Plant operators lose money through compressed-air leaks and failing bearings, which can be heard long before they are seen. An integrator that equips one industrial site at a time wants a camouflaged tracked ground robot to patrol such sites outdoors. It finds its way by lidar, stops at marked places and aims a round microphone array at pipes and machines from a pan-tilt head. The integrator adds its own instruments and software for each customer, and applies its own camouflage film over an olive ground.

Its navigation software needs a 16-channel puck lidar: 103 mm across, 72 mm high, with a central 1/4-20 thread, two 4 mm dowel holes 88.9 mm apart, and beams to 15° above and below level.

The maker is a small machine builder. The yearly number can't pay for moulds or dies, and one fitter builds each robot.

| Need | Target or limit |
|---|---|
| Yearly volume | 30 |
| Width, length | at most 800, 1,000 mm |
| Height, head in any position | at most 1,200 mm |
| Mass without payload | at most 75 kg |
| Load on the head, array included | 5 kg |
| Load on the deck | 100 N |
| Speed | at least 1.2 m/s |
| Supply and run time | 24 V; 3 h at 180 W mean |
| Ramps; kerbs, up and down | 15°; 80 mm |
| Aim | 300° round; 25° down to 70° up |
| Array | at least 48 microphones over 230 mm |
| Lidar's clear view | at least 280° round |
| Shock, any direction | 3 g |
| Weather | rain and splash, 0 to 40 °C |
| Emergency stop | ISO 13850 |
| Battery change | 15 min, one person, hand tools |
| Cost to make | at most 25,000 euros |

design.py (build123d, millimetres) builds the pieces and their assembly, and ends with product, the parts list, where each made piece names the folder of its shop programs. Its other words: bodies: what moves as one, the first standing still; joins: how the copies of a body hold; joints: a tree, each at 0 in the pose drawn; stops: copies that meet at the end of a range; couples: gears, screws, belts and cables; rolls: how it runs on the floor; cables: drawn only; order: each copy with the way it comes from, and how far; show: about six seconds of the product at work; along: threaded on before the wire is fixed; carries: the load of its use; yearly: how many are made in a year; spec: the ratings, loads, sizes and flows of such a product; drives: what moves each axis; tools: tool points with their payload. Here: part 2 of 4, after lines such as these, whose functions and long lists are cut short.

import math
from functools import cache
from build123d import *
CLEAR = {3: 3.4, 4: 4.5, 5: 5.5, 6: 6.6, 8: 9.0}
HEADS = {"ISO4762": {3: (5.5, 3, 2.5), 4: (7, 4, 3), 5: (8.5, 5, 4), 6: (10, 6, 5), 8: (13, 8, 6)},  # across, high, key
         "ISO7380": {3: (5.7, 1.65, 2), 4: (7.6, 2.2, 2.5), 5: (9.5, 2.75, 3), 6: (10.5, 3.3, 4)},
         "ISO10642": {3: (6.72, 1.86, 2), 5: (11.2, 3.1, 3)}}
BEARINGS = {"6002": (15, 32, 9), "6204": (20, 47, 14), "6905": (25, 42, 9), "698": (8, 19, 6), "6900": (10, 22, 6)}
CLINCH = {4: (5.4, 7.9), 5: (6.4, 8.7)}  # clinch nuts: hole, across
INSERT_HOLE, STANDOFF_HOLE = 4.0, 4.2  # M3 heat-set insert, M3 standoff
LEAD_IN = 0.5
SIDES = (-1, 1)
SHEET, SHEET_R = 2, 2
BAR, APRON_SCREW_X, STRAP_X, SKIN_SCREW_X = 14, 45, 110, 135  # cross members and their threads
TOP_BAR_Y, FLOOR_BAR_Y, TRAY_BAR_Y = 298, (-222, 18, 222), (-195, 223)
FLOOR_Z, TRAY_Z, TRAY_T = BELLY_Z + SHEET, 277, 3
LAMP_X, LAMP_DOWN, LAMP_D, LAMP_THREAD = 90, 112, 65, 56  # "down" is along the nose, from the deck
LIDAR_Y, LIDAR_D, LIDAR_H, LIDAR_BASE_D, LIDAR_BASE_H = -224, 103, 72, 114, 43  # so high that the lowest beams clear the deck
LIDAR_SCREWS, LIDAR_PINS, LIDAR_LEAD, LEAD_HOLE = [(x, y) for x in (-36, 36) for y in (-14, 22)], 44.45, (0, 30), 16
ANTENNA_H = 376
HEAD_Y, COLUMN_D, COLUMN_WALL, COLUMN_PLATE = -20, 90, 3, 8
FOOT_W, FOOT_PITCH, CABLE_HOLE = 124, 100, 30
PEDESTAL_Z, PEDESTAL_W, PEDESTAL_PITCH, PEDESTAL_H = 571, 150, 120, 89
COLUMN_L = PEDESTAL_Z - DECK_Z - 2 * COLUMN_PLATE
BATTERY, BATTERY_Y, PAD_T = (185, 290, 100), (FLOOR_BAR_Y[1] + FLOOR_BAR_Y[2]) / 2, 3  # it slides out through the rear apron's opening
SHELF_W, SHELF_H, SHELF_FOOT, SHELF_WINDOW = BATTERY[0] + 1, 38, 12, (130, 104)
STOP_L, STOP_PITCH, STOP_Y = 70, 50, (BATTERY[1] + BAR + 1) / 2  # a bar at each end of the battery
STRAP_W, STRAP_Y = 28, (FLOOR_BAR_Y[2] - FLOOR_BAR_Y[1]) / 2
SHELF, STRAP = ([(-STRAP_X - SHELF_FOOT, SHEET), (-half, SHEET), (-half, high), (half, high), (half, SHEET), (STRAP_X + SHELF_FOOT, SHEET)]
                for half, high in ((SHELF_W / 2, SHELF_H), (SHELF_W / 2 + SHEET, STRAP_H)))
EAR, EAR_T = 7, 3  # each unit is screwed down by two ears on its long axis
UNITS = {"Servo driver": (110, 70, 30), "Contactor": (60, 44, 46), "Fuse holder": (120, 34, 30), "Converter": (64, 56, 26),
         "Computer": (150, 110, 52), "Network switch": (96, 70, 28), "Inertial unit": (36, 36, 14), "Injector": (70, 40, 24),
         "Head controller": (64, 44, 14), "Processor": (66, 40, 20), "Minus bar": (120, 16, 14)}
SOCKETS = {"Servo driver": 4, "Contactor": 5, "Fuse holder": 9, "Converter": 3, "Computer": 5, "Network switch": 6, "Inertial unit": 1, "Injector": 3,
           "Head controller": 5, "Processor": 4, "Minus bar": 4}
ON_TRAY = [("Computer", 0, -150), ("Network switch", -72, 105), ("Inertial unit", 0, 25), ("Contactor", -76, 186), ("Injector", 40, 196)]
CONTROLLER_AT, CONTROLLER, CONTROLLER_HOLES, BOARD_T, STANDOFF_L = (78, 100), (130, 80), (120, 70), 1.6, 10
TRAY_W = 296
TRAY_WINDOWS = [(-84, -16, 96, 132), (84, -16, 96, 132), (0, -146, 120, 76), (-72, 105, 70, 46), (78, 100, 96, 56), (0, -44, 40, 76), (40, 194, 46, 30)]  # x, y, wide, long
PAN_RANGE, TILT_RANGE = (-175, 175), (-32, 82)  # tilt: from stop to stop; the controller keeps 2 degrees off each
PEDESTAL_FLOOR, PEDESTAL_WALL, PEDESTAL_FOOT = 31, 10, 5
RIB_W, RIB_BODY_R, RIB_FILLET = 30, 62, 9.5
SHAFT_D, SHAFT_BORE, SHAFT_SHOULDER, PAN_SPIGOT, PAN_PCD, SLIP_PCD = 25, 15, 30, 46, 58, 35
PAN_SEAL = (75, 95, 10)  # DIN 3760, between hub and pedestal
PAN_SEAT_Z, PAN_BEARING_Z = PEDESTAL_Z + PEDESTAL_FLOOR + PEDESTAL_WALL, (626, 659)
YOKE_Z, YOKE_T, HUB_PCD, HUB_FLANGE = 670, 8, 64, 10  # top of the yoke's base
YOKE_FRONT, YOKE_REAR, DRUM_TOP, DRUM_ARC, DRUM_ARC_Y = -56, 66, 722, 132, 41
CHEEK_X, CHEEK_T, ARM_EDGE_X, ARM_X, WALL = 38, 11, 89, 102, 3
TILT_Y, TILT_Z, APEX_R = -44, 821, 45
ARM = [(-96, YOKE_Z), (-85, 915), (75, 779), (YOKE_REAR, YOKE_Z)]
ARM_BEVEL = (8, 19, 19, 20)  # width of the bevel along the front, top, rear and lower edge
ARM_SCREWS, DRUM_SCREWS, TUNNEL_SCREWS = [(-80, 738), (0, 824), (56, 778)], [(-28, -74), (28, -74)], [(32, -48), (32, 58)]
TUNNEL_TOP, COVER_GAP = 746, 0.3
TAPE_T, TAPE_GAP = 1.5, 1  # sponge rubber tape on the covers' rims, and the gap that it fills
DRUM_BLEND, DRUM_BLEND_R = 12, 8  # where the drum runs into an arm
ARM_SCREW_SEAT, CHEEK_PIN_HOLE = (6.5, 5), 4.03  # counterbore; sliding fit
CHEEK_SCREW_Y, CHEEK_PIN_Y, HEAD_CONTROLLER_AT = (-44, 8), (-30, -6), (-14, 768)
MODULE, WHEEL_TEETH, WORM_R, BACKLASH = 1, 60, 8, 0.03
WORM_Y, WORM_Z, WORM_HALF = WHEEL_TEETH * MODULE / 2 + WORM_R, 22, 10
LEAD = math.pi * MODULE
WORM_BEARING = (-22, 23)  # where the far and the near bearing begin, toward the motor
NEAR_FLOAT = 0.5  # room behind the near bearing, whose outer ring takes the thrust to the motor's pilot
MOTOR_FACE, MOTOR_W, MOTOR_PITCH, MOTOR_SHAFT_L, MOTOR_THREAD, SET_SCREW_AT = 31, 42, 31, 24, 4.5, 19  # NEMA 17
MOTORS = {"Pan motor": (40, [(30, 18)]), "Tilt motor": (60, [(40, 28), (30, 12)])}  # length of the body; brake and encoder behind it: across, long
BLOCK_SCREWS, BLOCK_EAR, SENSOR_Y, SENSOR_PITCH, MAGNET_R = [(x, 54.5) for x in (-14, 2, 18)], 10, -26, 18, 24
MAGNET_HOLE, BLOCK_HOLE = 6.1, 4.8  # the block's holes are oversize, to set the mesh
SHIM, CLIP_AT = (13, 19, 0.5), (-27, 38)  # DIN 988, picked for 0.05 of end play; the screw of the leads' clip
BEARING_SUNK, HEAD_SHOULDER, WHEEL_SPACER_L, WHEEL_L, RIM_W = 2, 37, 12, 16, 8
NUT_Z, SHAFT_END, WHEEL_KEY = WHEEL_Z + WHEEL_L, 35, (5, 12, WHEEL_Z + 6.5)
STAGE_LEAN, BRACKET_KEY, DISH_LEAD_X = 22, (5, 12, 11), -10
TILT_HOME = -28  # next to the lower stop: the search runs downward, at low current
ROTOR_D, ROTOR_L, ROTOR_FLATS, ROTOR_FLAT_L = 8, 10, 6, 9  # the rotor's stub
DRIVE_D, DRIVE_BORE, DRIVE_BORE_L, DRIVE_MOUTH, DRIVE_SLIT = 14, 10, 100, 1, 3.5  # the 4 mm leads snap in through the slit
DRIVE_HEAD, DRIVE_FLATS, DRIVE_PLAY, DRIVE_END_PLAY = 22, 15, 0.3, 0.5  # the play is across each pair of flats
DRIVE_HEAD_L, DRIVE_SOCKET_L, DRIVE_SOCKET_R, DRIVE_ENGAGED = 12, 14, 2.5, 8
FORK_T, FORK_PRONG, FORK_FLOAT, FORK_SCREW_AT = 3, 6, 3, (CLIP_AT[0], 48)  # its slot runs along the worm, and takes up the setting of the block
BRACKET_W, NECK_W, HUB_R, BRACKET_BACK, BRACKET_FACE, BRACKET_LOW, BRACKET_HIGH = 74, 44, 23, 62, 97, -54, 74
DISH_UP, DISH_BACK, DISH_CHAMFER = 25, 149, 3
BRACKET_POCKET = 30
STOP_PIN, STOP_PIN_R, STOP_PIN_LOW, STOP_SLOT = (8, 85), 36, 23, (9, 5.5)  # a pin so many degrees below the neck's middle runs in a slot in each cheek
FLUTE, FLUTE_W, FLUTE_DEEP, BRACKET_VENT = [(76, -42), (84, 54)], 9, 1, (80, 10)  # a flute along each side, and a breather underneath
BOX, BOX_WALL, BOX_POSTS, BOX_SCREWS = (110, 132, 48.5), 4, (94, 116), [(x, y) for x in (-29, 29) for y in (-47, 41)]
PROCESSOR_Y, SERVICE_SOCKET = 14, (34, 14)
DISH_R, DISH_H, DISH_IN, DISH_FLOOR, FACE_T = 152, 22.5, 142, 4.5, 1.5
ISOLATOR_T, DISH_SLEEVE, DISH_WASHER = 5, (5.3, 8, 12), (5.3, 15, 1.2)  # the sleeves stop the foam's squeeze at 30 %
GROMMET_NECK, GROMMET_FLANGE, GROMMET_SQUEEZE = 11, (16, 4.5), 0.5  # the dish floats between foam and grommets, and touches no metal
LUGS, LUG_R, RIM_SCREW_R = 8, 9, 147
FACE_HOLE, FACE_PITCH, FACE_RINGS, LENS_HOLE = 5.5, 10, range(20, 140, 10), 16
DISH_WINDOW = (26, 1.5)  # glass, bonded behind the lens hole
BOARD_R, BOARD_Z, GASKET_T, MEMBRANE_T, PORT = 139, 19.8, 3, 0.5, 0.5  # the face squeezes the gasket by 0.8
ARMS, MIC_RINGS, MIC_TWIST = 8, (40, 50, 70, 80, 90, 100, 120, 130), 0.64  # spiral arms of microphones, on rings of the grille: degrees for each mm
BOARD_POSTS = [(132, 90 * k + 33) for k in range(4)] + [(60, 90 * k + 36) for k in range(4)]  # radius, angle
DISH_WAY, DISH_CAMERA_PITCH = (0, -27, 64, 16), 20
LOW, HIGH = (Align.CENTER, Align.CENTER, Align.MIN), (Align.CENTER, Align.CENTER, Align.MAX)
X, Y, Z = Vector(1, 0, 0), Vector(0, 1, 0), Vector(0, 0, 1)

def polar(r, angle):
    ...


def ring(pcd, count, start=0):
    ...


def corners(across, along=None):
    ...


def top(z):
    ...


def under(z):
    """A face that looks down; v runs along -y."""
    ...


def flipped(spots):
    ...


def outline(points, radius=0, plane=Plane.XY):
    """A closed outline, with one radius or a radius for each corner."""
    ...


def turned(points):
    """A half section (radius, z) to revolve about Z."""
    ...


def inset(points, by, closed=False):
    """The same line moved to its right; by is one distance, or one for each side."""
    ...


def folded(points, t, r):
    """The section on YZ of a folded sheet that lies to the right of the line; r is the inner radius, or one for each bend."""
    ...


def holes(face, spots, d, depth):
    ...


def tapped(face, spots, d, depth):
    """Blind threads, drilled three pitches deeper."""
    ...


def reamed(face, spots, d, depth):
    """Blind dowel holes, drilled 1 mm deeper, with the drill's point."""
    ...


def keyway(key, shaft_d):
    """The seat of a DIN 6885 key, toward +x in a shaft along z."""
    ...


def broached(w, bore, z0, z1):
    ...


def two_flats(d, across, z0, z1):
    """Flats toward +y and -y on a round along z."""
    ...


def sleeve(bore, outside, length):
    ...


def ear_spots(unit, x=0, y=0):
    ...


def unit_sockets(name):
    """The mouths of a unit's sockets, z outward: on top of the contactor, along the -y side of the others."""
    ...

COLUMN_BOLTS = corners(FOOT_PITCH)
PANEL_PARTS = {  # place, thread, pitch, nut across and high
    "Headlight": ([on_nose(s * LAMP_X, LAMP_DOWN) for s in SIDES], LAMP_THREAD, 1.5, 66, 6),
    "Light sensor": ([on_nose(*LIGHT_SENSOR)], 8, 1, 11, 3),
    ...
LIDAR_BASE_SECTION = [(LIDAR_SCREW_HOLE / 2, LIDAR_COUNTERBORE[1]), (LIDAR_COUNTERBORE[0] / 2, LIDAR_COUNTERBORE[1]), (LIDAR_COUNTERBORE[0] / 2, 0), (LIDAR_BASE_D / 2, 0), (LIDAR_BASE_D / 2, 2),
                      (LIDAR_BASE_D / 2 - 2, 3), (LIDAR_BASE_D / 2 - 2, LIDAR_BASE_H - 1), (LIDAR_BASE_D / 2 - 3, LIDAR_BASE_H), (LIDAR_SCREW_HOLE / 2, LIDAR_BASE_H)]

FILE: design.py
@cache
def make_lidar_base():
    with BuildPart() as part:
        revolve(turned(LIDAR_BASE_SECTION), Axis.Z)
        tapped(under(0), flipped(LIDAR_SCREWS), 5, 12)
        holes(top(LIDAR_BASE_H), [LIDAR_LEAD], LEAD_HOLE, LIDAR_BASE_H)
        reamed(top(LIDAR_BASE_H), [(LIDAR_PINS, 0)], 4, 7)
    return part.part


@cache
def make_column_foot():
    with BuildPart() as part:
        with BuildSketch():
            RectangleRounded(FOOT_W, FOOT_W, 12)
        extrude(amount=COLUMN_PLATE)
        holes(top(COLUMN_PLATE), COLUMN_BOLTS, 8, COLUMN_PLATE)
        holes(top(COLUMN_PLATE), [(0, 0)], CABLE_HOLE, COLUMN_PLATE)
    return part.part


@cache
def make_column():
    with BuildPart() as part:
        with BuildSketch():
            Circle(COLUMN_D / 2)
            Circle(COLUMN_D / 2 - COLUMN_WALL, mode=Mode.SUBTRACT)
        extrude(amount=COLUMN_L)
    return part.part


@cache
def make_column_top():
    with BuildPart() as part:
        with BuildSketch():
            RectangleRounded(PEDESTAL_W + 4, PEDESTAL_W + 4, 6)
        extrude(amount=COLUMN_PLATE)
        holes(top(COLUMN_PLATE), corners(PEDESTAL_PITCH), CLEAR[5], COLUMN_PLATE)
        holes(top(COLUMN_PLATE), [(0, 0)], 2 * CABLE_HOLE, COLUMN_PLATE)
    return part.part


# ================================================================ battery clamp, tray, controller
STRAP_SCREWS, STOP_SCREWS = corners(2 * STRAP_X, 2 * STRAP_Y), corners(STOP_PITCH, 2 * STOP_Y)


@cache
def make_battery_shelf():
    """Along x, which is the robot's y."""
    with BuildPart() as part:
        extrude(folded(SHELF, SHEET, SHEET_R), STRAP_Y + STRAP_W / 2, both=True)
        with BuildSketch(top(SHELF_H)):
            RectangleRounded(2 * STOP_Y + 20, SHELF_W - 40, 8)
        extrude(amount=-SHEET)
        with BuildSketch(top(SHELF_H)), GridLocations(SHELF_WINDOW[1] + 20, 0, 2, 1):
            RectangleRounded(*SHELF_WINDOW[::-1], 12)
        extrude(amount=-SHEET, mode=Mode.SUBTRACT)
        holes(top(SHEET), [spot[::-1] for spot in STRAP_SCREWS], CLEAR[5], SHEET)
        holes(top(SHELF_H), [spot[::-1] for spot in STOP_SCREWS], CLINCH[5][0], SHEET)
    return part.part


@cache
def make_battery_strap():
    with BuildPart() as part:
        extrude(folded(STRAP, SHEET, SHEET_R), STRAP_W / 2, both=True)
        holes(top(SHEET), [(0, s * STRAP_X) for s in SIDES], CLEAR[5], SHEET)
    return part.part


@cache
def make_battery_stop():
    with BuildPart() as part:
        Box(STOP_L, BAR, BAR)
        holes(top(BAR / 2), [(s * STOP_PITCH / 2, 0) for s in SIDES], CLEAR[5], BAR)
    return part.part


@cache
def make_battery_pad():
    with BuildPart() as part:
        with BuildSketch():
            RectangleRounded(BATTERY[0] - 5, BATTERY[1] - 5, 8)
        extrude(amount=PAD_T)
    return part.part


TRAY_SCREWS = [(s * SKIN_SCREW_X, y) for y in TRAY_BAR_Y for s in SIDES]
STANDOFFS = [(CONTROLLER_AT[0] + x, CONTROLLER_AT[1] + y) for x, y in corners(*CONTROLLER_HOLES)]


@cache
def make_electronics_tray():
    with BuildPart() as part:
        with BuildSketch():
            with Locations((0, sum(TRAY_BAR_Y) / 2)):
                RectangleRounded(TRAY_W, TRAY_BAR_Y[1] - TRAY_BAR_Y[0] + 24, 8)
            for x, y, wide, long in TRAY_WINDOWS:
                with Locations((x, y)):
                    RectangleRounded(wide, long, 12, mode=Mode.SUBTRACT)
        extrude(amount=TRAY_T)
        holes(top(TRAY_T), TRAY_SCREWS, CLEAR[5], TRAY_T)
        holes(top(TRAY_T), [spot for unit in ON_TRAY for spot in ear_spots(*unit)], 3, TRAY_T)
        holes(top(TRAY_T), STANDOFFS, STANDOFF_HOLE, TRAY_T)
    return part.part


@cache
def make_controller_board():
    with BuildPart() as part:
        with BuildSketch():
            RectangleRounded(*CONTROLLER, 3)
        extrude(amount=BOARD_T)
        holes(top(BOARD_T), corners(*CONTROLLER_HOLES), 3.2, BOARD_T)
    return part.part


# ================================================================ pan joint
SEAL_SEAT_R, SEAL_Z = PAN_SEAL[1] / 2, PEDESTAL_H - PAN_SEAL[2]
PEDESTAL_SECTION = [(54.5, 0), (98, 0), (98, PEDESTAL_FOOT + 2), (61, 48), (55, PEDESTAL_H - 1), (54, PEDESTAL_H), (SEAL_SEAT_R + LEAD_IN, PEDESTAL_H), (SEAL_SEAT_R, PEDESTAL_H - LEAD_IN),
                    (SEAL_SEAT_R, SEAL_Z), (SEAL_SEAT_R - 1.5, SEAL_Z), (SEAL_SEAT_R - 1.5, PEDESTAL_FLOOR + PEDESTAL_WALL), (PAN_SPIGOT / 2 + LEAD_IN, PEDESTAL_FLOOR + PEDESTAL_WALL),
                    (PAN_SPIGOT / 2, PEDESTAL_FLOOR + PEDESTAL_WALL - LEAD_IN), (PAN_SPIGOT / 2, PEDESTAL_FLOOR), (54, PEDESTAL_FLOOR), (54, 0.5)]


def pedestal_plan():
    """The round body with a rib to each corner of the foot."""
    with BuildSketch() as plan:
        Circle(RIB_BODY_R)
        for angle in (45, -45):
            Rectangle(220, RIB_W, rotation=angle)
        fillet([v for v in plan.vertices() if Vector(v).length < RIB_BODY_R + 1], RIB_FILLET)
    return plan.sketch


@cache
def make_pedestal():
    with BuildPart() as part:
        with BuildSketch():
            Rectangle(PEDESTAL_W, PEDESTAL_W)
        extrude(amount=PEDESTAL_H)
        with BuildSketch(top(PEDESTAL_FOOT)):
            Rectangle(240, 240)
            add(pedestal_plan(), mode=Mode.SUBTRACT)
        extrude(amount=PEDESTAL_H, mode=Mode.SUBTRACT)
        revolve(turned(PEDESTAL_SECTION), Axis.Z, mode=Mode.INTERSECT)
        tapped(under(0), corners(PEDESTAL_PITCH), 5, 9)
        holes(under(PEDESTAL_FLOOR), ring(PAN_PCD, 4, 45), CLEAR[5], PEDESTAL_WALL)
    return part.part


def nut_end(face):
    """The end of a head shaft beyond the plate at that height: relief and M25 x 1.5 thread for the KM5 nut."""
    r, nut, end = SHAFT_D / 2, face + NUT_Z, face + SHAFT_END
    return [(r, nut - 2.5), (r - 1.1, nut - 2.5), (r - 1.1, nut + 0.5), (r, nut + 0.5), (r, end - 1), (r - 1, end), (SHAFT_BORE / 2 + 1, end), (SHAFT_BORE / 2, end - 1)]


SLIP_RING_Z = PAN_SEAT_Z - 8  # the slip ring hangs under the shaft's spigot, and passes the pedestal's floor with it
PAN_SHAFT_SECTION = [(SHAFT_BORE / 2, SLIP_RING_Z), (PAN_SPIGOT / 2 - 0.02 - LEAD_IN, SLIP_RING_Z), (PAN_SPIGOT / 2 - 0.02, SLIP_RING_Z + LEAD_IN), (PAN_SPIGOT / 2 - 0.02, PAN_SEAT_Z),
                     (34, PAN_SEAT_Z), (34, PAN_SEAT_Z + 7), (SHAFT_SHOULDER / 2, PAN_SEAT_Z + 7), (SHAFT_SHOULDER / 2, PAN_BEARING_Z[0]), (SHAFT_D / 2, PAN_BEARING_Z[0]), *nut_end(YOKE_Z)]
PAN_KEY = (*WHEEL_KEY[:2], YOKE_Z + WHEEL_KEY[2])


@cache
def make_pan_shaft():
    with BuildPart() as part:
        revolve(turned(PAN_SHAFT_SECTION), Axis.Z)
        keyway(PAN_KEY, SHAFT_D)
        holes(under(PAN_SEAT_Z), ring(PAN_PCD, 4, 45), 5, 7)
        tapped(under(SLIP_RING_Z), ring(SLIP_PCD, 3), 4, 9)
    return part.part


HEAD_SEAT_R, YOKE_UNDER = (BEARINGS["6905"][1] - 0.02) / 2, YOKE_Z - YOKE_T  # seats 42 N7
PAN_HUB_SECTION = [(HEAD_SHOULDER / 2, PAN_BEARING_Z[0] - 3), (25, PAN_BEARING_Z[0] - 3), (26, PAN_BEARING_Z[0] - 2), (26, YOKE_UNDER - HUB_FLANGE),
                   (PAN_SEAL[0] / 2 - 1, YOKE_UNDER - HUB_FLANGE), (PAN_SEAL[0] / 2, YOKE_UNDER - HUB_FLANGE + 2), (PAN_SEAL[0] / 2, YOKE_UNDER),
                   (HEAD_SEAT_R + LEAD_IN, YOKE_UNDER), (HEAD_SEAT_R, YOKE_UNDER - LEAD_IN), (HEAD_SEAT_R, PAN_BEARING_Z[0] - 0.2), (HEAD_SHOULDER / 2, PAN_BEARING_Z[0] - 0.2)]  # the lip stays clear of the ring
PAN_SPACER = (SHAFT_D + 0.1, SHAFT_SHOULDER, PAN_BEARING_Z[1] - PAN_BEARING_Z[0] - BEARINGS["6905"][2])
WHEEL_SPACER = (SHAFT_D + 0.1, SHAFT_SHOULDER, WHEEL_SPACER_L)


@cache
def make_pan_hub():
    with BuildPart() as part:
        revolve(turned(PAN_HUB_SECTION), Axis.Z)
        holes(top(YOKE_UNDER), ring(HUB_PCD, 4, 45), CLEAR[4], HUB_FLANGE)
    return part.part


@cache
def make_pan_spacer():
    return sleeve(*PAN_SPACER)


@cache
def make_wheel_spacer():
    return sleeve(*WHEEL_SPACER)


CHEEK_MID = CHEEK_X + CHEEK_T / 2
SENSOR_SCREWS = [(s * SENSOR_PITCH / 2, SENSOR_Y) for s in SIDES]
CHEEK_SCREWS = [(s * CHEEK_MID, y) for s in SIDES for y in CHEEK_SCREW_Y]
CHEEK_PINS = [(s * CHEEK_MID, y) for s in SIDES for y in CHEEK_PIN_Y]


def bearing_seat(face, depth):
    """A 6905 seat with its lead-in and a shoulder that touches the outer ring only."""
    holes(face, [(0, 0)], 2 * HEAD_SEAT_R, depth)
    holes(face, [(0, 0)], HEAD_SHOULDER, depth + BEARING_SUNK)
    with Locations(face):
        Cone(HEAD_SEAT_R, HEAD_SEAT_R + LEAD_IN, LEAD_IN, align=HIGH, mode=Mode.SUBTRACT)


@cache
def make_yoke_base():
    with BuildPart() as part:
        with BuildSketch(top(YOKE_UNDER)) as plan:
            with Locations((0, YOKE_REAR)):
                Rectangle(2 * ARM_EDGE_X, 200, align=(Align.CENTER, Align.MAX))
            with Locations((0, DRUM_ARC_Y)):
                Circle(DRUM_ARC, mode=Mode.INTERSECT)
            fillet(plan.vertices().group_by(Axis.Y)[-1], 4)
        extrude(amount=YOKE_T)
        face = top(YOKE_Z)
        bearing_seat(under(YOKE_UNDER), YOKE_T - BEARING_SUNK)
        holes(face, ring(HUB_PCD, 4, 45) + BLOCK_SCREWS + CHEEK_PINS, 4, YOKE_T)
        holes(face, SENSOR_SCREWS, 3, YOKE_T)
        holes(face, DRUM_SCREWS + TUNNEL_SCREWS, CLEAR[3], YOKE_T)
        with Locations(under(YOKE_UNDER)), Locations(*flipped(CHEEK_SCREWS)):
            CounterSinkHole(CLEAR[5] / 2, HEADS["ISO10642"][5][0] / 2, counter_sink_angle=90)
    return part.part


# ================================================================ worm stage
WHEEL_PITCH_R, WHEEL_BORE = WHEEL_TEETH * MODULE / 2, SHAFT_D + 0.02
WHEEL_TIP_R, FLANK = WHEEL_PITCH_R + 1.5 * MODULE, math.tan(math.radians(20))
WHEEL_BLANK = [(WHEEL_BORE / 2, LEAD_IN), (WHEEL_BORE / 2 + LEAD_IN, 0), (18.5, 0), (19, 0.5), (19, WHEEL_L - RIM_W), (WHEEL_TIP_R, WHEEL_L - RIM_W), (WHEEL_TIP_R, WHEEL_L),
               (WHEEL_BORE / 2 + LEAD_IN, WHEEL_L), (WHEEL_BORE / 2, WHEEL_L - LEAD_IN)]
MAGNET_AT = polar(MAGNET_R, TILT_HOME - STAGE_LEAN - 90)


def wheel_flank(r, off, side):
    """The point of the wheel's flank that the worm's flank touches with its radius r, so far off the wheel's middle plane."""
    y = math.sqrt(r ** 2 - off ** 2)
    along = side * (LEAD / 4 + BACKLASH / 2 - (r - WORM_R) * FLANK) + LEAD / (2 * math.pi) * math.asin(off / r)
    slope = -side * FLANK * y / r - LEAD / (2 * math.pi) * off / r ** 2
    contact = (WORM_R - y) / slope
    return polar(math.hypot(WORM_Y - y, contact), 180 / WHEEL_TEETH + math.degrees(math.atan2(contact, WORM_Y - y) - (contact - along) / WHEEL_PITCH_R))


def tooth_gap(off):
    """A section of the gap beside the tooth on +x."""
    deep, shallow = WORM_R + 1.25 * MODULE, math.hypot(WORM_Y - WHEEL_TIP_R - 0.1, off)
    a, b = ([wheel_flank(r, off, side) for r in (deep, (deep + shallow) / 2, shallow)] for side in SIDES)
    with BuildLine(top(WHEEL_L - RIM_W / 2 + off)) as gap:
        ThreePointArc(*a)
        Line(a[2], b[2])
        ThreePointArc(*b[::-1])
        Line(b[0], a[0])
    return Wire(gap.edges())


@cache
def make_worm_wheel():
    """Throated, and cut with a hob of the worm's own size, so that the two touch along a line. Bought with its bore, keyway and pocket."""
    gap = Solid.make_loft([tooth_gap(k * (RIM_W / 2 + 0.2) / 2) for k in range(-2, 3)])
    with BuildPart() as part:
        revolve(turned(WHEEL_BLANK), Axis.Z)
        with Locations((0, 0, WHEEL_L - RIM_W / 2)):
            Torus(WORM_Y, WORM_R - MODULE, mode=Mode.SUBTRACT)
        with PolarLocations(0, WHEEL_TEETH):
            add(gap, mode=Mode.SUBTRACT)
        broached(WHEEL_KEY[0], SHAFT_D, 0, WHEEL_L)
        holes(under(WHEEL_L - RIM_W), flipped([MAGNET_AT]), MAGNET_HOLE, 3)
    return part.part


FAR_END, NEAR_END = WORM_BEARING[0], WORM_BEARING[1] + BEARINGS["6900"][2]
FAR_SHOULDER, WORM_TIP_R, WORM_ROOT_R = FAR_END + BEARINGS["698"][2], WORM_R + MODULE, WORM_R - 1.25 * MODULE
WORM_SECTION = [(0, FAR_END), (3.6, FAR_END), (3.995, FAR_END + 0.4), (3.995, FAR_SHOULDER), (5.5, FAR_SHOULDER), (5.5, -WORM_HALF), (WORM_TIP_R - 2, -WORM_HALF), (WORM_TIP_R, -WORM_HALF + 1),
                (WORM_TIP_R, WORM_HALF - 1), (WORM_TIP_R - 2, WORM_HALF), (6, WORM_HALF), (6, WORM_BEARING[1]), (5, WORM_BEARING[1]), (5, NEAR_END - 0.4), (4.6, NEAR_END), (0, NEAR_END)]
WORM_ROOT_W, WORM_SOCKET = round(LEAD / 2 + BACKLASH - 2.5 * MODULE * FLANK, 2), (5, MOTOR_SHAFT_L - 1)


@cache
def make_worm():
    """Single start, right hand; the motor's shaft enters at +z."""
    start, flare = -4 * LEAD, WORM_ROOT_W / 2 + 2.6 * FLANK
    section = turned([(WORM_ROOT_R, start - WORM_ROOT_W / 2), (WORM_ROOT_R + 2.6, start - flare), (WORM_ROOT_R + 2.6, start + flare), (WORM_ROOT_R, start + WORM_ROOT_W / 2)])
    groove = Solid.sweep(section.face(), Edge.make_helix(LEAD, LEAD, WORM_R, center=(0, 0, start)), is_frenet=True)
    with BuildPart() as part:
        revolve(turned(WORM_SECTION), Axis.Z)
        for k in range(8):
            add(Pos(0, 0, k * LEAD) * groove, mode=Mode.SUBTRACT)
        holes(top(NEAR_END), [(0, 0)], *WORM_SOCKET)
        holes(Plane.YZ.offset(6), [(0, SET_SCREW_AT)], 3, 5)
    return part.part


BLOCK_END, BLOCK_H, WORM_SEAT_D, MOTOR_PILOT = -FAR_END + 3, 34, BEARINGS["698"][1], 22.05
FAR_SEAT_D = WORM_SEAT_D - 0.02  # N7: the far bearing stays in the block, and the worm slides out of it
NEAR_SEAT_D, NEAR_SEAT_DEEP = BEARINGS["6900"][1], MOTOR_FACE - WORM_BEARING[1] + NEAR_FLOAT  # H7
BLOCK_TOP = WORM_Z + MOTOR_W / 2
MOTOR_END = Plane((-MOTOR_FACE, WORM_Y, WORM_Z), x_dir=Y, z_dir=-X)
MOTOR_SEAT, MOTOR_SCREW_ROOM = Plane((6 - MOTOR_FACE, WORM_Y, WORM_Z), x_dir=Y, z_dir=X), 6.5
MOTOR_SCREWS = [(u, v) for u, v in corners(MOTOR_PITCH) if u < 0 or v > 0]  # the block's ear covers the fourth


@cache
def make_worm_block():
    inner, outer, flange = WORM_Y - MOTOR_W / 2, WORM_Y + MOTOR_W / 2, -MOTOR_FACE + 10
    with BuildPart() as part:
        extrude(outline([(-MOTOR_FACE, inner), (-18, inner), (-18, 26), (BLOCK_END, 26), (BLOCK_END, outer), (-MOTOR_FACE, outer)], [0, 0, 0, 0, 8, 0]), BLOCK_TOP, dir=Z)
        with BuildSketch():  # room for the wheel, squared off where it opens the bore
            Circle(WHEEL_TIP_R + 1)
            RectangleRounded(35, 68, 5.5)
        extrude(amount=50, mode=Mode.SUBTRACT)
        with Locations((flange, 0, BLOCK_H)):
            Box(80, 80, 20, align=(Align.MIN,) * 3, mode=Mode.SUBTRACT)
        extrude(outline([(flange, 50.2), (40, 50.2), (40, 70), (flange, 70)], [5.5, 0, 0, 0], top(BLOCK_EAR)), 40, dir=Z, mode=Mode.SUBTRACT)
        holes(MOTOR_END, [(0, 0)], MOTOR_PILOT, MOTOR_FACE - NEAR_END)
        holes(MOTOR_END, [(0, 0)], NEAR_SEAT_D, NEAR_SEAT_DEEP)
        holes(MOTOR_END, [(0, 0)], WORM_SEAT_D, MOTOR_FACE - FAR_SHOULDER)
        holes(MOTOR_END, [(0, 0)], FAR_SEAT_D, MOTOR_FACE - FAR_END + SHIM[2])
        holes(MOTOR_END, [(0, 0)], 14, MOTOR_FACE + BLOCK_END)
        holes(MOTOR_SEAT, MOTOR_SCREWS, CLEAR[3], 6)
        holes(MOTOR_SEAT.offset(10), MOTOR_SCREWS, MOTOR_SCREW_ROOM, 10)
        holes(top(BLOCK_EAR), BLOCK_SCREWS, BLOCK_HOLE, BLOCK_EAR)
        tapped(top(BLOCK_TOP), [CLIP_AT], 3, 6)
        tapped(top(BLOCK_TOP), [FORK_SCREW_AT], 3, 8)
    return part.part


@cache
def make_head_motor(name):
    """NEMA 17; the face is z = 0 and the body lies toward +z."""
    length, behind = MOTORS[name]
    with BuildPart() as part:
        for start, end, corner in ((0, 9, 3), (9, length - 9, 5), (length - 9, length, 3)):
            with BuildSketch(top(start)) as lamination:
                Rectangle(MOTOR_W, MOTOR_W)
                chamfer(lamination.vertices(), corner)
            extrude(amount=end - start)
        for across, long in behind:
            with Locations((0, 0, length)):
                Cylinder(across / 2, long, align=LOW)
            length += long
        Cylinder(11, 2, align=HIGH)
        holes(under(-2), [(0, 0)], 15, 2)
        holes(under(0), [(0, 0)], 5.1, 30)
        holes(under(0), corners(MOTOR_PITCH), 3, MOTOR_THREAD + 0.5)
    return part.part


@cache
def make_head_motor_shaft():
    with BuildPart() as part:
        with Locations((0, 0, 29.9)):
            Cylinder(2.5, 29.9 + MOTOR_SHAFT_L, align=HIGH)
        with Locations((2, 0, -MOTOR_SHAFT_L)):
            Box(2, 6, 18, align=(Align.MIN, Align.CENTER, Align.MIN), mode=Mode.SUBTRACT)
    return part.part


@cache
def make_home_sensor():
    with BuildPart() as part:
        Box(SENSOR_PITCH + 7, 9, 4, align=LOW)
        Box(10, 9, 16.5, align=LOW)
        holes(top(4), [(s * SENSOR_PITCH / 2, 0) for s in SIDES], CLEAR[3], 4)
    return part.part


# ================================================================ slip ring's drive
FORK_Z, DRIVE_SEAT_Z = YOKE_Z + BLOCK_TOP, YOKE_Z + SHAFT_END
DRIVE_FOOT_Z = SLIP_RING_Z + ROTOR_L - DRIVE_ENGAGED
DRIVE_SHOULDER_Z, DRIVE_TOP_Z = FORK_Z - DRIVE_END_PLAY, DRIVE_SEAT_Z + DRIVE_HEAD_L
DRIVE_BORE_Z, DRIVE_SOCKET_FLOOR = DRIVE_TOP_Z - DRIVE_BORE_L, -ROTOR_D / 2 - DRIVE_PLAY
DRIVE_SLEEVE_SECTION = [(0, DRIVE_FOOT_Z), (DRIVE_D / 2 - LEAD_IN, DRIVE_FOOT_Z), (DRIVE_D / 2, DRIVE_FOOT_Z + LEAD_IN), (DRIVE_D / 2, DRIVE_SEAT_Z), (DRIVE_HEAD / 2, DRIVE_SEAT_Z),
                        (DRIVE_HEAD / 2, DRIVE_TOP_Z - LEAD_IN), (DRIVE_HEAD / 2 - LEAD_IN, DRIVE_TOP_Z), (DRIVE_BORE / 2 + DRIVE_MOUTH, DRIVE_TOP_Z),
                        (DRIVE_BORE / 2, DRIVE_TOP_Z - DRIVE_MOUTH), (DRIVE_BORE / 2, DRIVE_BORE_Z), (0, DRIVE_BORE_Z - 0.3 * DRIVE_BORE)]


def open_slot(mouth, end, flats, radius, plane=Plane.XY):
    """A slot along the plane's x for a pair of flats, with a lead-in at its mouth."""
    half, way = (flats + DRIVE_PLAY) / 2, math.copysign(LEAD_IN, end - mouth)
    flank = [(mouth, half + LEAD_IN), (mouth + way, half), (end, half)]
    return outline(flank + flipped(flank)[::-1], [0, 0, radius, radius, 0, 0], plane)

@cache
def make_drive_sleeve():
    """Carries the slip ring's leads round with it, clear of the fixed bore. Its head floats between the shaft's end and the fork, so that the rotor gets torque only."""
    with BuildPart() as part:
        revolve(turned(DRIVE_SLEEVE_SECTION), Axis.Z)
        floor = Plane((DRIVE_SOCKET_FLOOR, 0, 0), x_dir=Z, z_dir=X)
        extrude(open_slot(DRIVE_FOOT_Z, DRIVE_FOOT_Z + DRIVE_SOCKET_L, ROTOR_FLATS, DRIVE_SOCKET_R, floor), DRIVE_D, dir=X, mode=Mode.SUBTRACT)
        with Locations((0, 0, DRIVE_FOOT_Z)):
            Box(DRIVE_HEAD, DRIVE_SLIT, DRIVE_TOP_Z - DRIVE_FOOT_Z, align=(Align.MIN, Align.CENTER, Align.MIN), mode=Mode.SUBTRACT)
        two_flats(DRIVE_HEAD, DRIVE_FLATS, DRIVE_SHOULDER_Z, DRIVE_TOP_Z)
    return part.part


@cache
def make_drive_fork():
    """Lies on the flange of the pan's worm block, under the leads' clip."""
    back, front, heel, tail = -MOTOR_FACE, 2 * CLIP_AT[0] + MOTOR_FACE, WORM_Y - MOTOR_W / 2, FORK_SCREW_AT[1] + FORK_PRONG
    tip, half = DRIVE_HEAD / 2 + FORK_FLOAT, DRIVE_FLATS / 2 + FORK_PRONG
    root = -tip - FORK_PRONG
    neck = root - back
    with BuildPart() as part:
        extrude(outline([(back, tail), (back, heel), (root, heel - neck), (root, -half), (tip, -half), (tip, half), (front + neck, half), (front, half + neck), (front, tail)], 2), FORK_T, dir=Z)
        extrude(open_slot(tip, -tip, DRIVE_FLATS, 3), FORK_T, dir=Z, mode=Mode.SUBTRACT)
        holes(top(FORK_T), [CLIP_AT, FORK_SCREW_AT], CLEAR[3], FORK_T)
    return part.part


# ================================================================ yoke
TILT_STAGE = Location(Plane((CHEEK_X + CHEEK_T, TILT_Y, TILT_Z), x_dir=(0, *polar(1, 180 - STAGE_LEAN)), z_dir=X))


def arm_outline(x, by=(0, 0, 0, 0)):
    return outline(inset(ARM, list(by), closed=True), [0, APEX_R - (by[0] + by[1]) / 2, 10, 0], Plane.YZ.offset(x))


def drum_notch(x, wall, wider):
    y, z = YOKE_FRONT + wall + wider, DRUM_TOP + wall + wider
    return outline([(y, z), (y - 100, z), (y - 100, z - 100), (y, z - 100)], [DRUM_BLEND_R + wider, 0, 0, 0], Plane.YZ.offset(x))


def arm_body(wall):
    """The outside of an arm cover or, with a wall, the room in it, open toward the cheek and the base. Its rim reaches into them as far as its tape does."""
    edge, into = (wall, wall, wall, wall), TAPE_T - TAPE_GAP + wall
    with BuildPart() as part:
        start = CHEEK_X + CHEEK_T - into
        extrude(arm_outline(start, (wall, wall, wall, -into)), ARM_EDGE_X - wall - start, dir=X)
        loft([arm_outline(ARM_EDGE_X - wall, (wall, wall, wall, 0)), arm_outline(ARM_X - wall, [b + e / 3 for b, e in zip(ARM_BEVEL, edge)])], ruled=True)
        with Locations((0, YOKE_FRONT + wall, DRUM_TOP + wall)):
            Box(300, 100, 100, align=(Align.CENTER, Align.MAX, Align.MAX), mode=Mode.SUBTRACT)
        loft([drum_notch(ARM_EDGE_X - wall + 1, wall, -1), drum_notch(ARM_X - wall + 1, wall, DRUM_BLEND)], ruled=True, mode=Mode.SUBTRACT)
    return part.part


@cache
def arm_shell():
    with BuildPart() as part:
        add(arm_body(0))
        add(arm_body(WALL), mode=Mode.SUBTRACT)
    return part.part


def above_tape(side):
    """The room beyond the tape on an arm cover's rim."""
    return Pos(side * (CHEEK_X + CHEEK_T + TAPE_GAP + 50), 0, YOKE_Z + TAPE_GAP) * Box(100, 400, 400, align=LOW, mode=Mode.PRIVATE)


def arm_cover_body(side):
    """The bosses stand on the cheek, and set the tape's squeeze."""
    with BuildPart() as part:
        with Locations(Plane.YZ.offset(CHEEK_X + CHEEK_T)), Locations(*ARM_SCREWS):
            Cylinder(5.5, ARM_X, align=LOW)
        add(arm_body(0), mode=Mode.INTERSECT)
        add(arm_shell() & above_tape(1))
    return part.part if side > 0 else mirror(part.part, Plane.YZ, mode=Mode.PRIVATE)


@cache
def make_drive_cover():
    with BuildPart() as part:
        add(arm_cover_body(1))
        holes(Plane((CHEEK_X + CHEEK_T, 0, 0), x_dir=Y, z_dir=-X), flipped(ARM_SCREWS), INSERT_HOLE, 7)
    return part.part


@cache
def make_cable_cover():
    """Goes on last, when the head is wired, and is screwed from outside"""
    outside = Plane((-ARM_X, 0, 0), x_dir=Y, z_dir=-X)
    with BuildPart() as part:
        add(arm_cover_body(-1))
        holes(outside, flipped(ARM_SCREWS), CLEAR[3], ARM_X)
        holes(outside, flipped(ARM_SCREWS), ARM_SCREW_SEAT[0], ARM_X - CHEEK_X - CHEEK_T - ARM_SCREW_SEAT[1])
    return part.part


@cache
def make_arm_seal(side):
    with BuildPart() as part:
        add(arm_shell() if side > 0 else mirror(arm_shell(), Plane.YZ, mode=Mode.PRIVATE))
        add(above_tape(side), mode=Mode.SUBTRACT)
    return part.part


def stop_slot():
    """In a cheek, on YZ; the pin meets its ends at the ends of the tilt's range."""
    play = math.degrees((STOP_SLOT[0] - STOP_PIN[0]) / 2 / STOP_PIN_R)
    with BuildSketch(Plane.YZ) as slot:
        with BuildLine(mode=Mode.PRIVATE) as arc:
            CenterArc((TILT_Y, TILT_Z), STOP_PIN_R, 180 + STOP_PIN_LOW - TILT_RANGE[1] + play, TILT_RANGE[1] - TILT_RANGE[0] - 2 * play)
        SlotArc(arc.edge(), STOP_SLOT[0])
    return slot.sketch


def cheek(side):
    """What both cheeks share; the bearing goes in from between them."""
    inner = Plane((side * CHEEK_X, 0, 0), x_dir=Y, z_dir=X * -side)
    on_inner = lambda spots: [(y, -side * z) for y, z in spots]
    with BuildPart() as part:
        extrude(arm_outline(side * CHEEK_X), CHEEK_T, dir=X * side)
        with BuildSketch(Plane.YZ):
            with Locations((YOKE_FRONT, DRUM_TOP)):  # for the drum, with a relief in the corner
                Rectangle(60, 60, align=Align.MAX)
            with Locations((YOKE_FRONT - 3.5, DRUM_TOP - 3.5)):
                Circle(5.3)
            with Locations((WORM_Y, YOKE_Z)):  # for the pan motor and the leads
                RectangleRounded(MOTOR_W + 3, 134, 5.5)
        extrude(amount=60, both=True, mode=Mode.SUBTRACT)
        bearing_seat(Location(inner) * Pos(*on_inner([(TILT_Y, TILT_Z)])[0]), CHEEK_T - BEARING_SUNK)
        extrude(stop_slot(), CHEEK_X + STOP_SLOT[1], dir=X * side, mode=Mode.SUBTRACT)
        tapped(under(YOKE_Z), flipped([(side * CHEEK_MID, y) for y in CHEEK_SCREW_Y]), 5, 10)
        reamed(under(YOKE_Z), flipped([(side * CHEEK_MID, y) for y in CHEEK_PIN_Y]), CHEEK_PIN_HOLE, 8)
    return part.part


@cache
def make_drive_cheek():
    inner = Plane((CHEEK_X, 0, 0), x_dir=Y, z_dir=-X)
    with BuildPart() as part:
        add(cheek(1))
        holes(inner, flipped(ARM_SCREWS), CLEAR[3], CHEEK_T)
        holes(inner, flipped(ARM_SCREWS), *ARM_SCREW_SEAT)
        holes(TILT_STAGE, BLOCK_SCREWS, 4, CHEEK_T)
        tapped(TILT_STAGE, SENSOR_SCREWS, 3, 6)
    return part.part


@cache
def make_cable_cheek():
    with BuildPart() as part:
        add(cheek(-1))
        holes(Plane.YZ.offset(-CHEEK_X), ear_spots("Head controller", *HEAD_CONTROLLER_AT) + ARM_SCREWS, 3, CHEEK_T)
    return part.part


def drum_body(wall):
    """The round front of the yoke's base; with a wall, the room in it, open toward the base and the rear."""
    roof = DRUM_TOP - COVER_GAP - wall
    with BuildPart() as part:
        revolve(outline([(0, YOKE_Z - wall), (DRUM_ARC - wall, YOKE_Z - wall), (DRUM_ARC - wall, roof), (0, roof)], [0, 0, 12 - wall, 0], Plane.XZ.offset(-DRUM_ARC_Y)), Axis((0, DRUM_ARC_Y, 0), Z))
        with Locations((0, YOKE_FRONT - COVER_GAP, YOKE_Z)):
            Box(2 * (ARM_EDGE_X - 6 - 2 * wall), 100, 200, align=(Align.CENTER, Align.MAX, Align.CENTER), mode=Mode.INTERSECT)
    return part.part


@cache
def make_drum_cover():
    with BuildPart() as part:
        add(drum_body(WALL))
        with Locations(top(YOKE_Z - WALL)), Locations(*DRUM_SCREWS):
            Cylinder(5, 90, align=LOW, mode=Mode.SUBTRACT)
    room = part.part
    with BuildPart() as part:
        add(drum_body(0))
        add(room, mode=Mode.SUBTRACT)
        holes(under(YOKE_Z), flipped(DRUM_SCREWS), INSERT_HOLE, 7)
    return part.part


def tunnel_wall(half, foot):
    roof = DRUM_TOP - COVER_GAP
    line = [(YOKE_FRONT, foot), (YOKE_FRONT, roof), (-42, roof), (-18, TUNNEL_TOP), (YOKE_REAR, TUNNEL_TOP), (YOKE_REAR, foot)]
    with BuildPart() as part:
        extrude(outline(line, [0, 0, 0, 8, 10, 0], Plane.YZ), half, dir=X, both=True)
        extrude(outline(inset(line, WALL), [0, 1, 0, 8 - WALL, 10 - WALL, 0], Plane.YZ), half, dir=X, both=True, mode=Mode.SUBTRACT)
    return part.part


@cache
def make_tunnel_cover():
    """Roofs the pan drive between the cheeks, and lifts out with the arms in place. Its bosses stand on the base."""
    half = CHEEK_X - TAPE_GAP
    with BuildPart() as part:
        add(tunnel_wall(half, YOKE_Z + TAPE_GAP))
        for (x, y), wall_y in zip(TUNNEL_SCREWS, (YOKE_FRONT + 1, YOKE_REAR - 1)):
            with Locations((half, (y + wall_y) / 2 + math.copysign(2.5, -y), YOKE_Z + TAPE_GAP)):
                Box(half - x + 5, abs(y - wall_y) + 5, 14, align=(Align.MAX, Align.CENTER, Align.MIN))
            with Locations((half, y, YOKE_Z)):
                Box(half - x + 5, 10, TAPE_GAP, align=(Align.MAX, Align.CENTER, Align.MIN))
        holes(under(YOKE_Z), flipped(TUNNEL_SCREWS), INSERT_HOLE, 7)
    return part.part


@cache
def make_tunnel_seal():
    into = TAPE_T - TAPE_GAP
    with BuildPart() as part:
        add(tunnel_wall(CHEEK_X + into, YOKE_Z - into))
        with Locations((0, 0, YOKE_Z + TAPE_GAP)):
            Box(2 * (CHEEK_X - TAPE_GAP), 400, 200, align=LOW, mode=Mode.SUBTRACT)
    return part.part


# ================================================================ tilt link
TILT_END = -CHEEK_X - BEARINGS["6905"][2] - 3
TILT_SHAFT_SECTION = [(SHAFT_BORE / 2, TILT_END + 1), (SHAFT_BORE / 2 + 1, TILT_END), (SHAFT_D / 2 - LEAD_IN, TILT_END), (SHAFT_D / 2, TILT_END + LEAD_IN), (SHAFT_D / 2, -CHEEK_X),
                      (SHAFT_SHOULDER / 2 - LEAD_IN, -CHEEK_X), (SHAFT_SHOULDER / 2, -CHEEK_X + LEAD_IN), (SHAFT_SHOULDER / 2, CHEEK_X - LEAD_IN), (SHAFT_SHOULDER / 2 - LEAD_IN, CHEEK_X),
                      (SHAFT_D / 2, CHEEK_X), *nut_end(CHEEK_X + CHEEK_T)]
TILT_KEY = (*WHEEL_KEY[:2], CHEEK_X + CHEEK_T + WHEEL_KEY[2])


@cache
def make_tilt_shaft():
    """Along z; +x points to the dish."""
    with BuildPart() as part:
        revolve(turned(TILT_SHAFT_SECTION), Axis.Z)
        keyway(TILT_KEY, SHAFT_D)
        keyway(BRACKET_KEY, SHAFT_SHOULDER)
        holes(Plane.YZ.offset(SHAFT_SHOULDER / 2), [(0, DISH_LEAD_X)], 12, SHAFT_SHOULDER / 2)
    return part.part


BRACKET_FRONT = Plane((BRACKET_FACE, -DISH_UP, 0), x_dir=Z, z_dir=X)
BRACKET_BORE, STOP_PIN_AT = SHAFT_SHOULDER + 0.03, polar(STOP_PIN_R, STOP_PIN_LOW)
BRACKET_UNDER = Plane((BRACKET_VENT[0], -BRACKET_LOW, BRACKET_VENT[1]), x_dir=X, z_dir=Y)


@cache
def make_tilt_bracket():
    """Lies like the tilt shaft: x forward, -y up."""
    low, high, mid = -BRACKET_LOW, -BRACKET_HIGH, (BRACKET_LOW + BRACKET_HIGH) / 2 - DISH_UP
    with BuildPart() as part:
        with BuildSketch() as neck:
            Circle(HUB_R)
            Rectangle(BRACKET_BACK + 1, 2 * HUB_R, align=(Align.MIN, Align.CENTER))
        extrude(amount=NECK_W / 2, both=True)
        Cylinder(HUB_R, BRACKET_W)  # seats of the V-rings
        head = [(BRACKET_BACK, low - 14), (BRACKET_BACK + 10, low), (BRACKET_FACE, low), (BRACKET_FACE, high), (BRACKET_BACK + 10, high), (BRACKET_BACK, high + 14)]
        extrude(outline(head, [6, 6, 0, 0, 6, 6]), BRACKET_W / 2, dir=Z, both=True)
        fillet([e for e in part.edges().filter_by(Axis.Z) if abs(e.center().X - BRACKET_BACK) < 0.01 and abs(abs(e.center().Y) - HUB_R) < 0.01], 8)
        holes(top(BRACKET_W / 2), [(0, 0)], BRACKET_BORE, BRACKET_W)
        holes(top(NECK_W / 2), [STOP_PIN_AT], STOP_PIN[0], NECK_W)
        for z in (BRACKET_W / 2 - FLUTE_DEEP, -BRACKET_W / 2):
            with BuildSketch(top(z)):
                SlotArc(Line(*flipped(FLUTE), mode=Mode.PRIVATE), FLUTE_W)
            extrude(amount=FLUTE_DEEP, mode=Mode.SUBTRACT)
        chamfer([e for e in part.edges().filter_by(GeomType.CIRCLE) if abs(e.radius - BRACKET_BORE / 2) < 0.01], LEAD_IN)
        broached(BRACKET_KEY[0], SHAFT_SHOULDER, -BRACKET_W / 2, BRACKET_W / 2)
        with BuildSketch(BRACKET_FRONT):
            with Locations((0, mid)):
                RectangleRounded(44, 100, 8)
            with Locations((0, -3)):
                RectangleRounded(BRACKET_W - 7, 72, 8)
        extrude(amount=-BRACKET_POCKET, mode=Mode.SUBTRACT)
        holes(BRACKET_FRONT, [(DISH_LEAD_X, -DISH_UP)], 12, BRACKET_FACE)
        tapped(BRACKET_FRONT, BOX_SCREWS, 5, 10)
        holes(Plane.YZ.offset(-HUB_R).reverse(), [(0, 0)], 6, 10)
        holes(BRACKET_UNDER, [(0, 0)], 12, 20)
    return part.part


def box_pocket():
    with BuildSketch() as pocket:
        Rectangle(BOX[0] - 2 * BOX_WALL, BOX[1] - 2 * BOX_WALL)
        with Locations(*corners(BOX_POSTS[0] + 8, BOX_POSTS[1] + 8)):
            RectangleRounded(18, 18, 5, mode=Mode.SUBTRACT)
        offset(amount=-7.5)
        offset(amount=7.5)
    return pocket.sketch


@cache
def make_processor_box():
    with BuildPart() as part:
        with BuildSketch():
            RectangleRounded(*BOX[:2], 8)
        extrude(amount=BOX[2])
        extrude(Pos(0, 0, BOX_WALL) * box_pocket(), BOX[2], dir=Z, mode=Mode.SUBTRACT)
        floor = top(BOX_WALL)
        holes(floor, BOX_SCREWS, CLEAR[5], BOX_WALL)
        holes(floor, [(DISH_LEAD_X, -DISH_UP)], 14, BOX_WALL)
        holes(floor, ear_spots("Processor", 0, PROCESSOR_Y), 3, BOX_WALL)
        tapped(top(BOX[2]), corners(*BOX_POSTS), 5, 11)
        holes(Plane.YZ.offset(BOX[0] / 2), [SERVICE_SOCKET], 12, BOX_WALL)
    return part.part


@cache
def make_dish_isolator():
    with BuildPart() as part:
        with BuildSketch():
            RectangleRounded(*BOX[:2], 8)
            RectangleRounded(BOX[0] - 24, BOX[1] - 24, 12, mode=Mode.SUBTRACT)
        extrude(amount=ISOLATOR_T)
        holes(top(ISOLATOR_T), corners(*BOX_POSTS), DISH_SLEEVE[1], ISOLATOR_T)
    return part.part


RIM_SCREWS, POSTS = ring(2 * RIM_SCREW_R, LUGS, 180 / LUGS), [polar(*post) for post in BOARD_POSTS]
MICS = [polar(r, 360 * arm / ARMS + MIC_TWIST * (r - MIC_RINGS[0])) for arm in range(ARMS) for r in MIC_RINGS]
# The rings of the grille turn with the arms, so that each microphone has one hole straight in front of it.
GRILLE = flipped([spot for r in FACE_RINGS for spot in ring(2 * r, ARMS * round(2 * math.pi * r / ARMS / FACE_PITCH), MIC_TWIST * (r - MIC_RINGS[0]))])
DISH_CAMERA_SCREWS = [(s * DISH_CAMERA_PITCH / 2, 0) for s in SIDES]


@cache
def make_dish_shell():
    seat = BOARD_Z - BOARD_T
    with BuildPart() as part:
        with BuildSketch() as rim:
            Circle(DISH_R)
            with Locations(*RIM_SCREWS):
                Circle(LUG_R)
            fillet([v for v in rim.vertices() if abs(Vector(v).length - DISH_R) < 0.01 and abs(v.Y) > 1], 30)
        extrude(amount=DISH_H)
        chamfer(part.edges().group_by(Axis.Z)[0], DISH_CHAMFER)
        holes(top(DISH_H), [(0, 0)], 2 * DISH_IN, DISH_H - BOARD_Z)  # the gasket sticks to the board, and lies on this ledge
        holes(top(DISH_H), [(0, 0)], 2 * BOARD_R + 1, DISH_H - seat)
        with BuildSketch(top(seat)) as room:
            Circle(BOARD_R - 1.5)
            with Locations(*flipped(POSTS[:4])):
                Circle(10, mode=Mode.SUBTRACT)
            offset(amount=-8)
            offset(amount=8)
            with Locations(*flipped(POSTS[4:])):
                Circle(4.5, mode=Mode.SUBTRACT)
        extrude(amount=DISH_FLOOR - seat, mode=Mode.SUBTRACT)
        with BuildSketch(), Locations(DISH_WAY[:2]):
            SlotOverall(*DISH_WAY[2:])
        extrude(amount=DISH_FLOOR, mode=Mode.SUBTRACT)
        holes(top(DISH_H), RIM_SCREWS, INSERT_HOLE, 7)
        holes(top(seat), flipped(POSTS), INSERT_HOLE, 7)
        holes(top(DISH_FLOOR), corners(*BOX_POSTS), GROMMET_NECK, DISH_FLOOR)
        holes(top(DISH_FLOOR), DISH_CAMERA_SCREWS, CLEAR[3], DISH_FLOOR)
    return part.part


def perforated(r, spots):
    """A disc with round holes: (x, y, diameter)."""
    return Face(Wire.make_circle(r), [Wire.make_circle(d / 2, Plane((x, y, 0))) for x, y, d in spots])


@cache
def make_dish_face():
    with BuildPart() as part:
        extrude(perforated(DISH_R, [(0, 0, LENS_HOLE), *((*spot, FACE_HOLE) for spot in GRILLE), *((*spot, CLEAR[3]) for spot in RIM_SCREWS)]), FACE_T, dir=Z)
    return part.part


@cache
def make_microphone_board():
    """Bottom-port microphones stand on +z, which faces the back of the dish."""
    with BuildPart() as part:
        extrude(perforated(BOARD_R, [(0, 0, LENS_HOLE), *((*spot, 3.2) for spot in POSTS), *((*spot, PORT) for spot in MICS)]), BOARD_T, dir=Z)
    return part.part


@cache
def make_port_gasket():
    with BuildPart() as part:
        extrude(perforated(DISH_IN - 0.2, [(0, 0, DISH_WINDOW[0] + 1), *((*spot, 8) for spot in POSTS), *((*spot, 6) for spot in MICS)]), GASKET_T, dir=Z)
    return part.part


@cache
def make_membrane():
    with BuildPart() as part:
        extrude(perforated(DISH_IN - 0.2, [(0, 0, DISH_WINDOW[0] + 1)]), MEMBRANE_T, dir=Z)
    return part.part


# ================================================================ bought parts
@cache
def make_screw(standard, d, length):
    tip = min(0.12 * d, 0.6)
    shank = [(0, -length), (d / 2 - tip, -length), (d / 2, tip - length)]
    if standard == "ISO4026":
        head, high, key = [(d / 2, 0), (0, 0)], 0, d / 2
    else:
        across, high, key = HEADS[standard][d]
        r = across / 2
        head = {"ISO4762": [(d / 2, 0), (r, 0), (r, 0.9 * high), (0.9 * r, high), (0, high)],
                "ISO7380": [(d / 2, 0), (r, 0), (r, 0.15 * high), (0.9 * r, 0.4 * high), (0.7 * r, 0.72 * high), (0.45 * r, high), (0, high)],
                "ISO10642": [(d / 2, -high), (r, 0), (0, 0)]}[standard]
    with BuildPart() as part:
        revolve(turned(shank + head), Axis.Z)
        with BuildSketch(top(head[-1][1])):
            RegularPolygon(key / 2, 6, major_radius=False)
        extrude(amount=-0.55 * (high or d), mode=Mode.SUBTRACT)
    return part.part


@cache
def make_nut(d, flats, high, collar=0):
    with BuildPart() as part:
        with BuildSketch():
            RegularPolygon(flats / 2, 6, major_radius=False)
        extrude(amount=high)
        if collar:
            Cylinder(flats / 2 - 0.6, high + collar, align=LOW)
        Hole(d / 2)
    return part.part


@cache
def make_ring(bore, outside, high, z=0):
    """Washers, inserts, standoffs and magnets."""
    with BuildPart() as part:
        revolve(turned([(bore / 2, z), (outside / 2, z), (outside / 2, z + high), (bore / 2, z + high)]), Axis.Z)
    return part.part


@cache
def make_dowel_pin(d, length):
    with BuildPart() as part:
        Cylinder(d / 2, length, align=LOW)
        chamfer(part.edges().filter_by(GeomType.CIRCLE), d / 10)
    return part.part


@cache
def make_ring_nut(d, outside, high):
    with BuildPart() as part:
        add(make_ring(d, outside, high))
        with PolarLocations(outside / 2, 4):
            Box(outside / 10, outside / 8, high, align=LOW, mode=Mode.SUBTRACT)
    return part.part


@cache
def make_cable_bush():
    with BuildPart() as part:
        revolve(turned([(6, -10), (LEAD_HOLE / 2 - 1, -10), (LEAD_HOLE / 2, -8), (LEAD_HOLE / 2, 0), (9.5, 0), (9.5, 1.5), (6, 1.5)]), Axis.Z)
    return part.part


CLIP_LOOP = (-11, 5.5, 4.3)  # its middle beside the screw and above the foot's face, and its inner radius


@cache
def make_cable_clip():
    """A P-clip; its screw is the z axis."""
    y, z, r = CLIP_LOOP
    with BuildPart() as part:
        with BuildSketch(Plane.YZ):
            with Locations((4, 0)):
                Rectangle(4 - y, 2, align=(Align.MAX, Align.MIN))
            with Locations((y, z)):
                Circle(z)
                Circle(r, mode=Mode.SUBTRACT)
        extrude(amount=4, both=True)
        holes(top(2), [(0, 0)], CLEAR[3], 2)
    return part.part


@cache
def make_clinch_nut(d):
    hole, across = CLINCH[d]
    with BuildPart() as part:
        revolve(turned([(d / 2, -0.9), (hole / 2, -0.9), (hole / 2, 0), (across / 2, 0), (across / 2, 2), (d / 2, 2)]), Axis.Z)
    return part.part


@cache
def make_bearing(number, outer):
    bore, outside, width = BEARINGS[number]
    split = bore + 0.32 * (outside - bore)
    return make_ring(split + 0.6, outside, width) if outer else make_ring(bore, split, width)


@cache
def make_wheel_bearing(outer):
    bore, outside, width = BEARINGS["6002"]
    rim, r, half = (outside / 2, 10.5, 1.5) if outer else (bore / 2, 10.2, 1.6)
    groove = [(r, width / 2 - half), (r - 1.2, width / 2 - half), (r - 1.2, width / 2 + half), (r, width / 2 + half)]
    with BuildPart() as part:
        revolve(turned([(rim, 0), (r, 0), *groove, (r, width), (rim, width)]), Axis.Z)
    return part.part


@cache
def make_key(w, length):
    """Stands on the floor of its seat at x = 0, along z."""
    with BuildPart() as part:
        with BuildSketch(Plane((0, 0, 0), x_dir=Z, z_dir=X)):
            SlotOverall(length, w)
        extrude(amount=w)
    return part.part


@cache
def make_circlip():
    with BuildPart() as part:
        add(make_ring(42, 49.5, 1.75))
        Box(30, 8, 2, align=(Align.MIN, Align.CENTER, Align.MIN), mode=Mode.SUBTRACT)
    return part.part


@cache
def make_shaft_seal(bore, outside, high):
    lip, r = bore / 2, outside / 2
    with BuildPart() as part:
        revolve(turned([(r, 0), (r, high), (lip + 1.5, high), (lip, high - 4), (lip, high - 5), (lip + 1.5, high - 5), (lip + 3, high - 2), (r - 2, high - 2), (r - 2, 0)]), Axis.Z)
    return part.part


@cache
def make_v_ring():
    """Stretched over the hub; its lip lies on the cheek at z = 0."""
    r = HUB_R - 0.6
    with BuildPart() as part:
        revolve(turned([(r, -7), (HUB_R + 5, -7), (HUB_R + 5, -3.5), (HUB_R + 2, -2.5), (HUB_R + 5, -0.6), (HUB_R + 4.4, 0.2), (r, -2)]), Axis.Z)
    return part.part


@cache
def make_dish_grommet():
    r, neck, (across, high) = DISH_SLEEVE[1] / 2 - 0.1, GROMMET_NECK / 2, GROMMET_FLANGE
    with BuildPart() as part:
        revolve(turned([(r, -DISH_FLOOR), (neck, -DISH_FLOOR), (neck, 0), (across / 2, 0), (across / 2, high), (r, high)]), Axis.Z)
    return part.part


@cache
def make_breather():
    with BuildPart() as part:
        revolve(turned([(0, -10), (6, -10), (6, 0), (9, 0), (9, 4), (7.5, 6), (0, 6)]), Axis.Z)
    return part.part


@cache
def make_unit(name, fins=0):
    """A boxed unit with two ears and a row of sockets."""
    length, width, high = UNITS[name]
    with BuildPart() as part:
        with BuildSketch():
            RectangleRounded(length + 4 * EAR - 3, min(width, 24), 3)
        extrude(amount=EAR_T)
        with BuildSketch():
            RectangleRounded(length, width, 3)
        extrude(amount=high)
        if fins:
            with Locations(top(high)), GridLocations(length / (fins + 1), 0, fins, 1):
                Box(length / (fins + 1) / 2, width, high / 6, align=HIGH, mode=Mode.SUBTRACT)
        with Locations(*unit_sockets(name)):
            Box(min(14, length / SOCKETS[name] - 3), min(12, high - 4), 9, align=HIGH)
        holes(top(EAR_T), ear_spots(name), CLEAR[3], EAR_T)
    return part.part


@cache
def make_battery():
    with BuildPart() as part:
        with BuildSketch():
            RectangleRounded(*BATTERY[:2], 6)
        extrude(amount=BATTERY[2])
        with Locations((0, BATTERY[1] / 2, BATTERY[2] / 2)):
            Box(36, 24, 16)  # two-pole socket
    return part.part


def panel_part(name, front, depth):
    """A round part whose thread goes through the sheet; front is its half section above the sheet."""
    r = PANEL_PARTS[name][1] / 2
    with BuildPart() as part:
        revolve(turned([(0, -depth), (r - 1, -depth), (r - 1, -12), (r, -12), (r, 0), *front]), Axis.Z)
    return part.part


@cache
def make_headlight():
    r = LAMP_D / 2
    return panel_part("Headlight", [(r, 0), (r, 2), (r - 1, 3), (r - 4, 3), (r - 4, 2.5), (r - 12, 4.5), (10, 5.5), (0, 5.8)], 28)


@cache
def make_light_sensor():
    return panel_part("Light sensor", [(6, 0), (6, 1), (5, 2), (3, 2), (3, 1), (0, 1)], 16)


@cache
def make_stop_button():
    return panel_part("Stop button", [(14, 0), (14, 2), (9, 3), (9, 6), (12.5, 6), (12.5, 10), (10, 13), (5, 14.5), (0, 15)], 42)


@cache
def make_antenna():
    h = ANTENNA_H
    return panel_part("Antenna", [(15, 0), (15, 6), (11, 12), (11, h - 26), (8, h - 23), (12, h - 18), (13, h - 12), (11, h - 5), (6, h - 1), (0, h)], 18)


@cache
def make_deck_vent():
    return panel_part("Deck vent", [(20, 0), (20, 4), (17, 7), (0, 8)], 14)


@cache
def make_isolator():
    with BuildPart() as part:
        add(panel_part("Isolator", [(22, 0), (22, 4), (17, 6), (17, 12), (0, 12)], 46))
        with BuildSketch(top(12)):
            SlotOverall(44, 10, rotation=90)
        extrude(amount=14)
    return part.part


@cache
def make_charge_socket():
    return panel_part("Charge socket", [(16, 0), (16, 3), (13, 3), (13, 14), (12, 15), (0, 15)], 24)


@cache
def make_voltmeter():
    return panel_part("Voltmeter", [(15, 0), (15, 6), (13, 7), (13, 6), (0, 6)], 36)


@cache
def make_service_socket():
    with BuildPart() as part:
        revolve(turned([(0, -8), (6, -8), (6, 0), (9, 0), (9, 3), (7.5, 3), (7.5, 12), (6.5, 13), (0, 13)]), Axis.Z)
    return part.part


LIDAR_BAND = (16, 54)
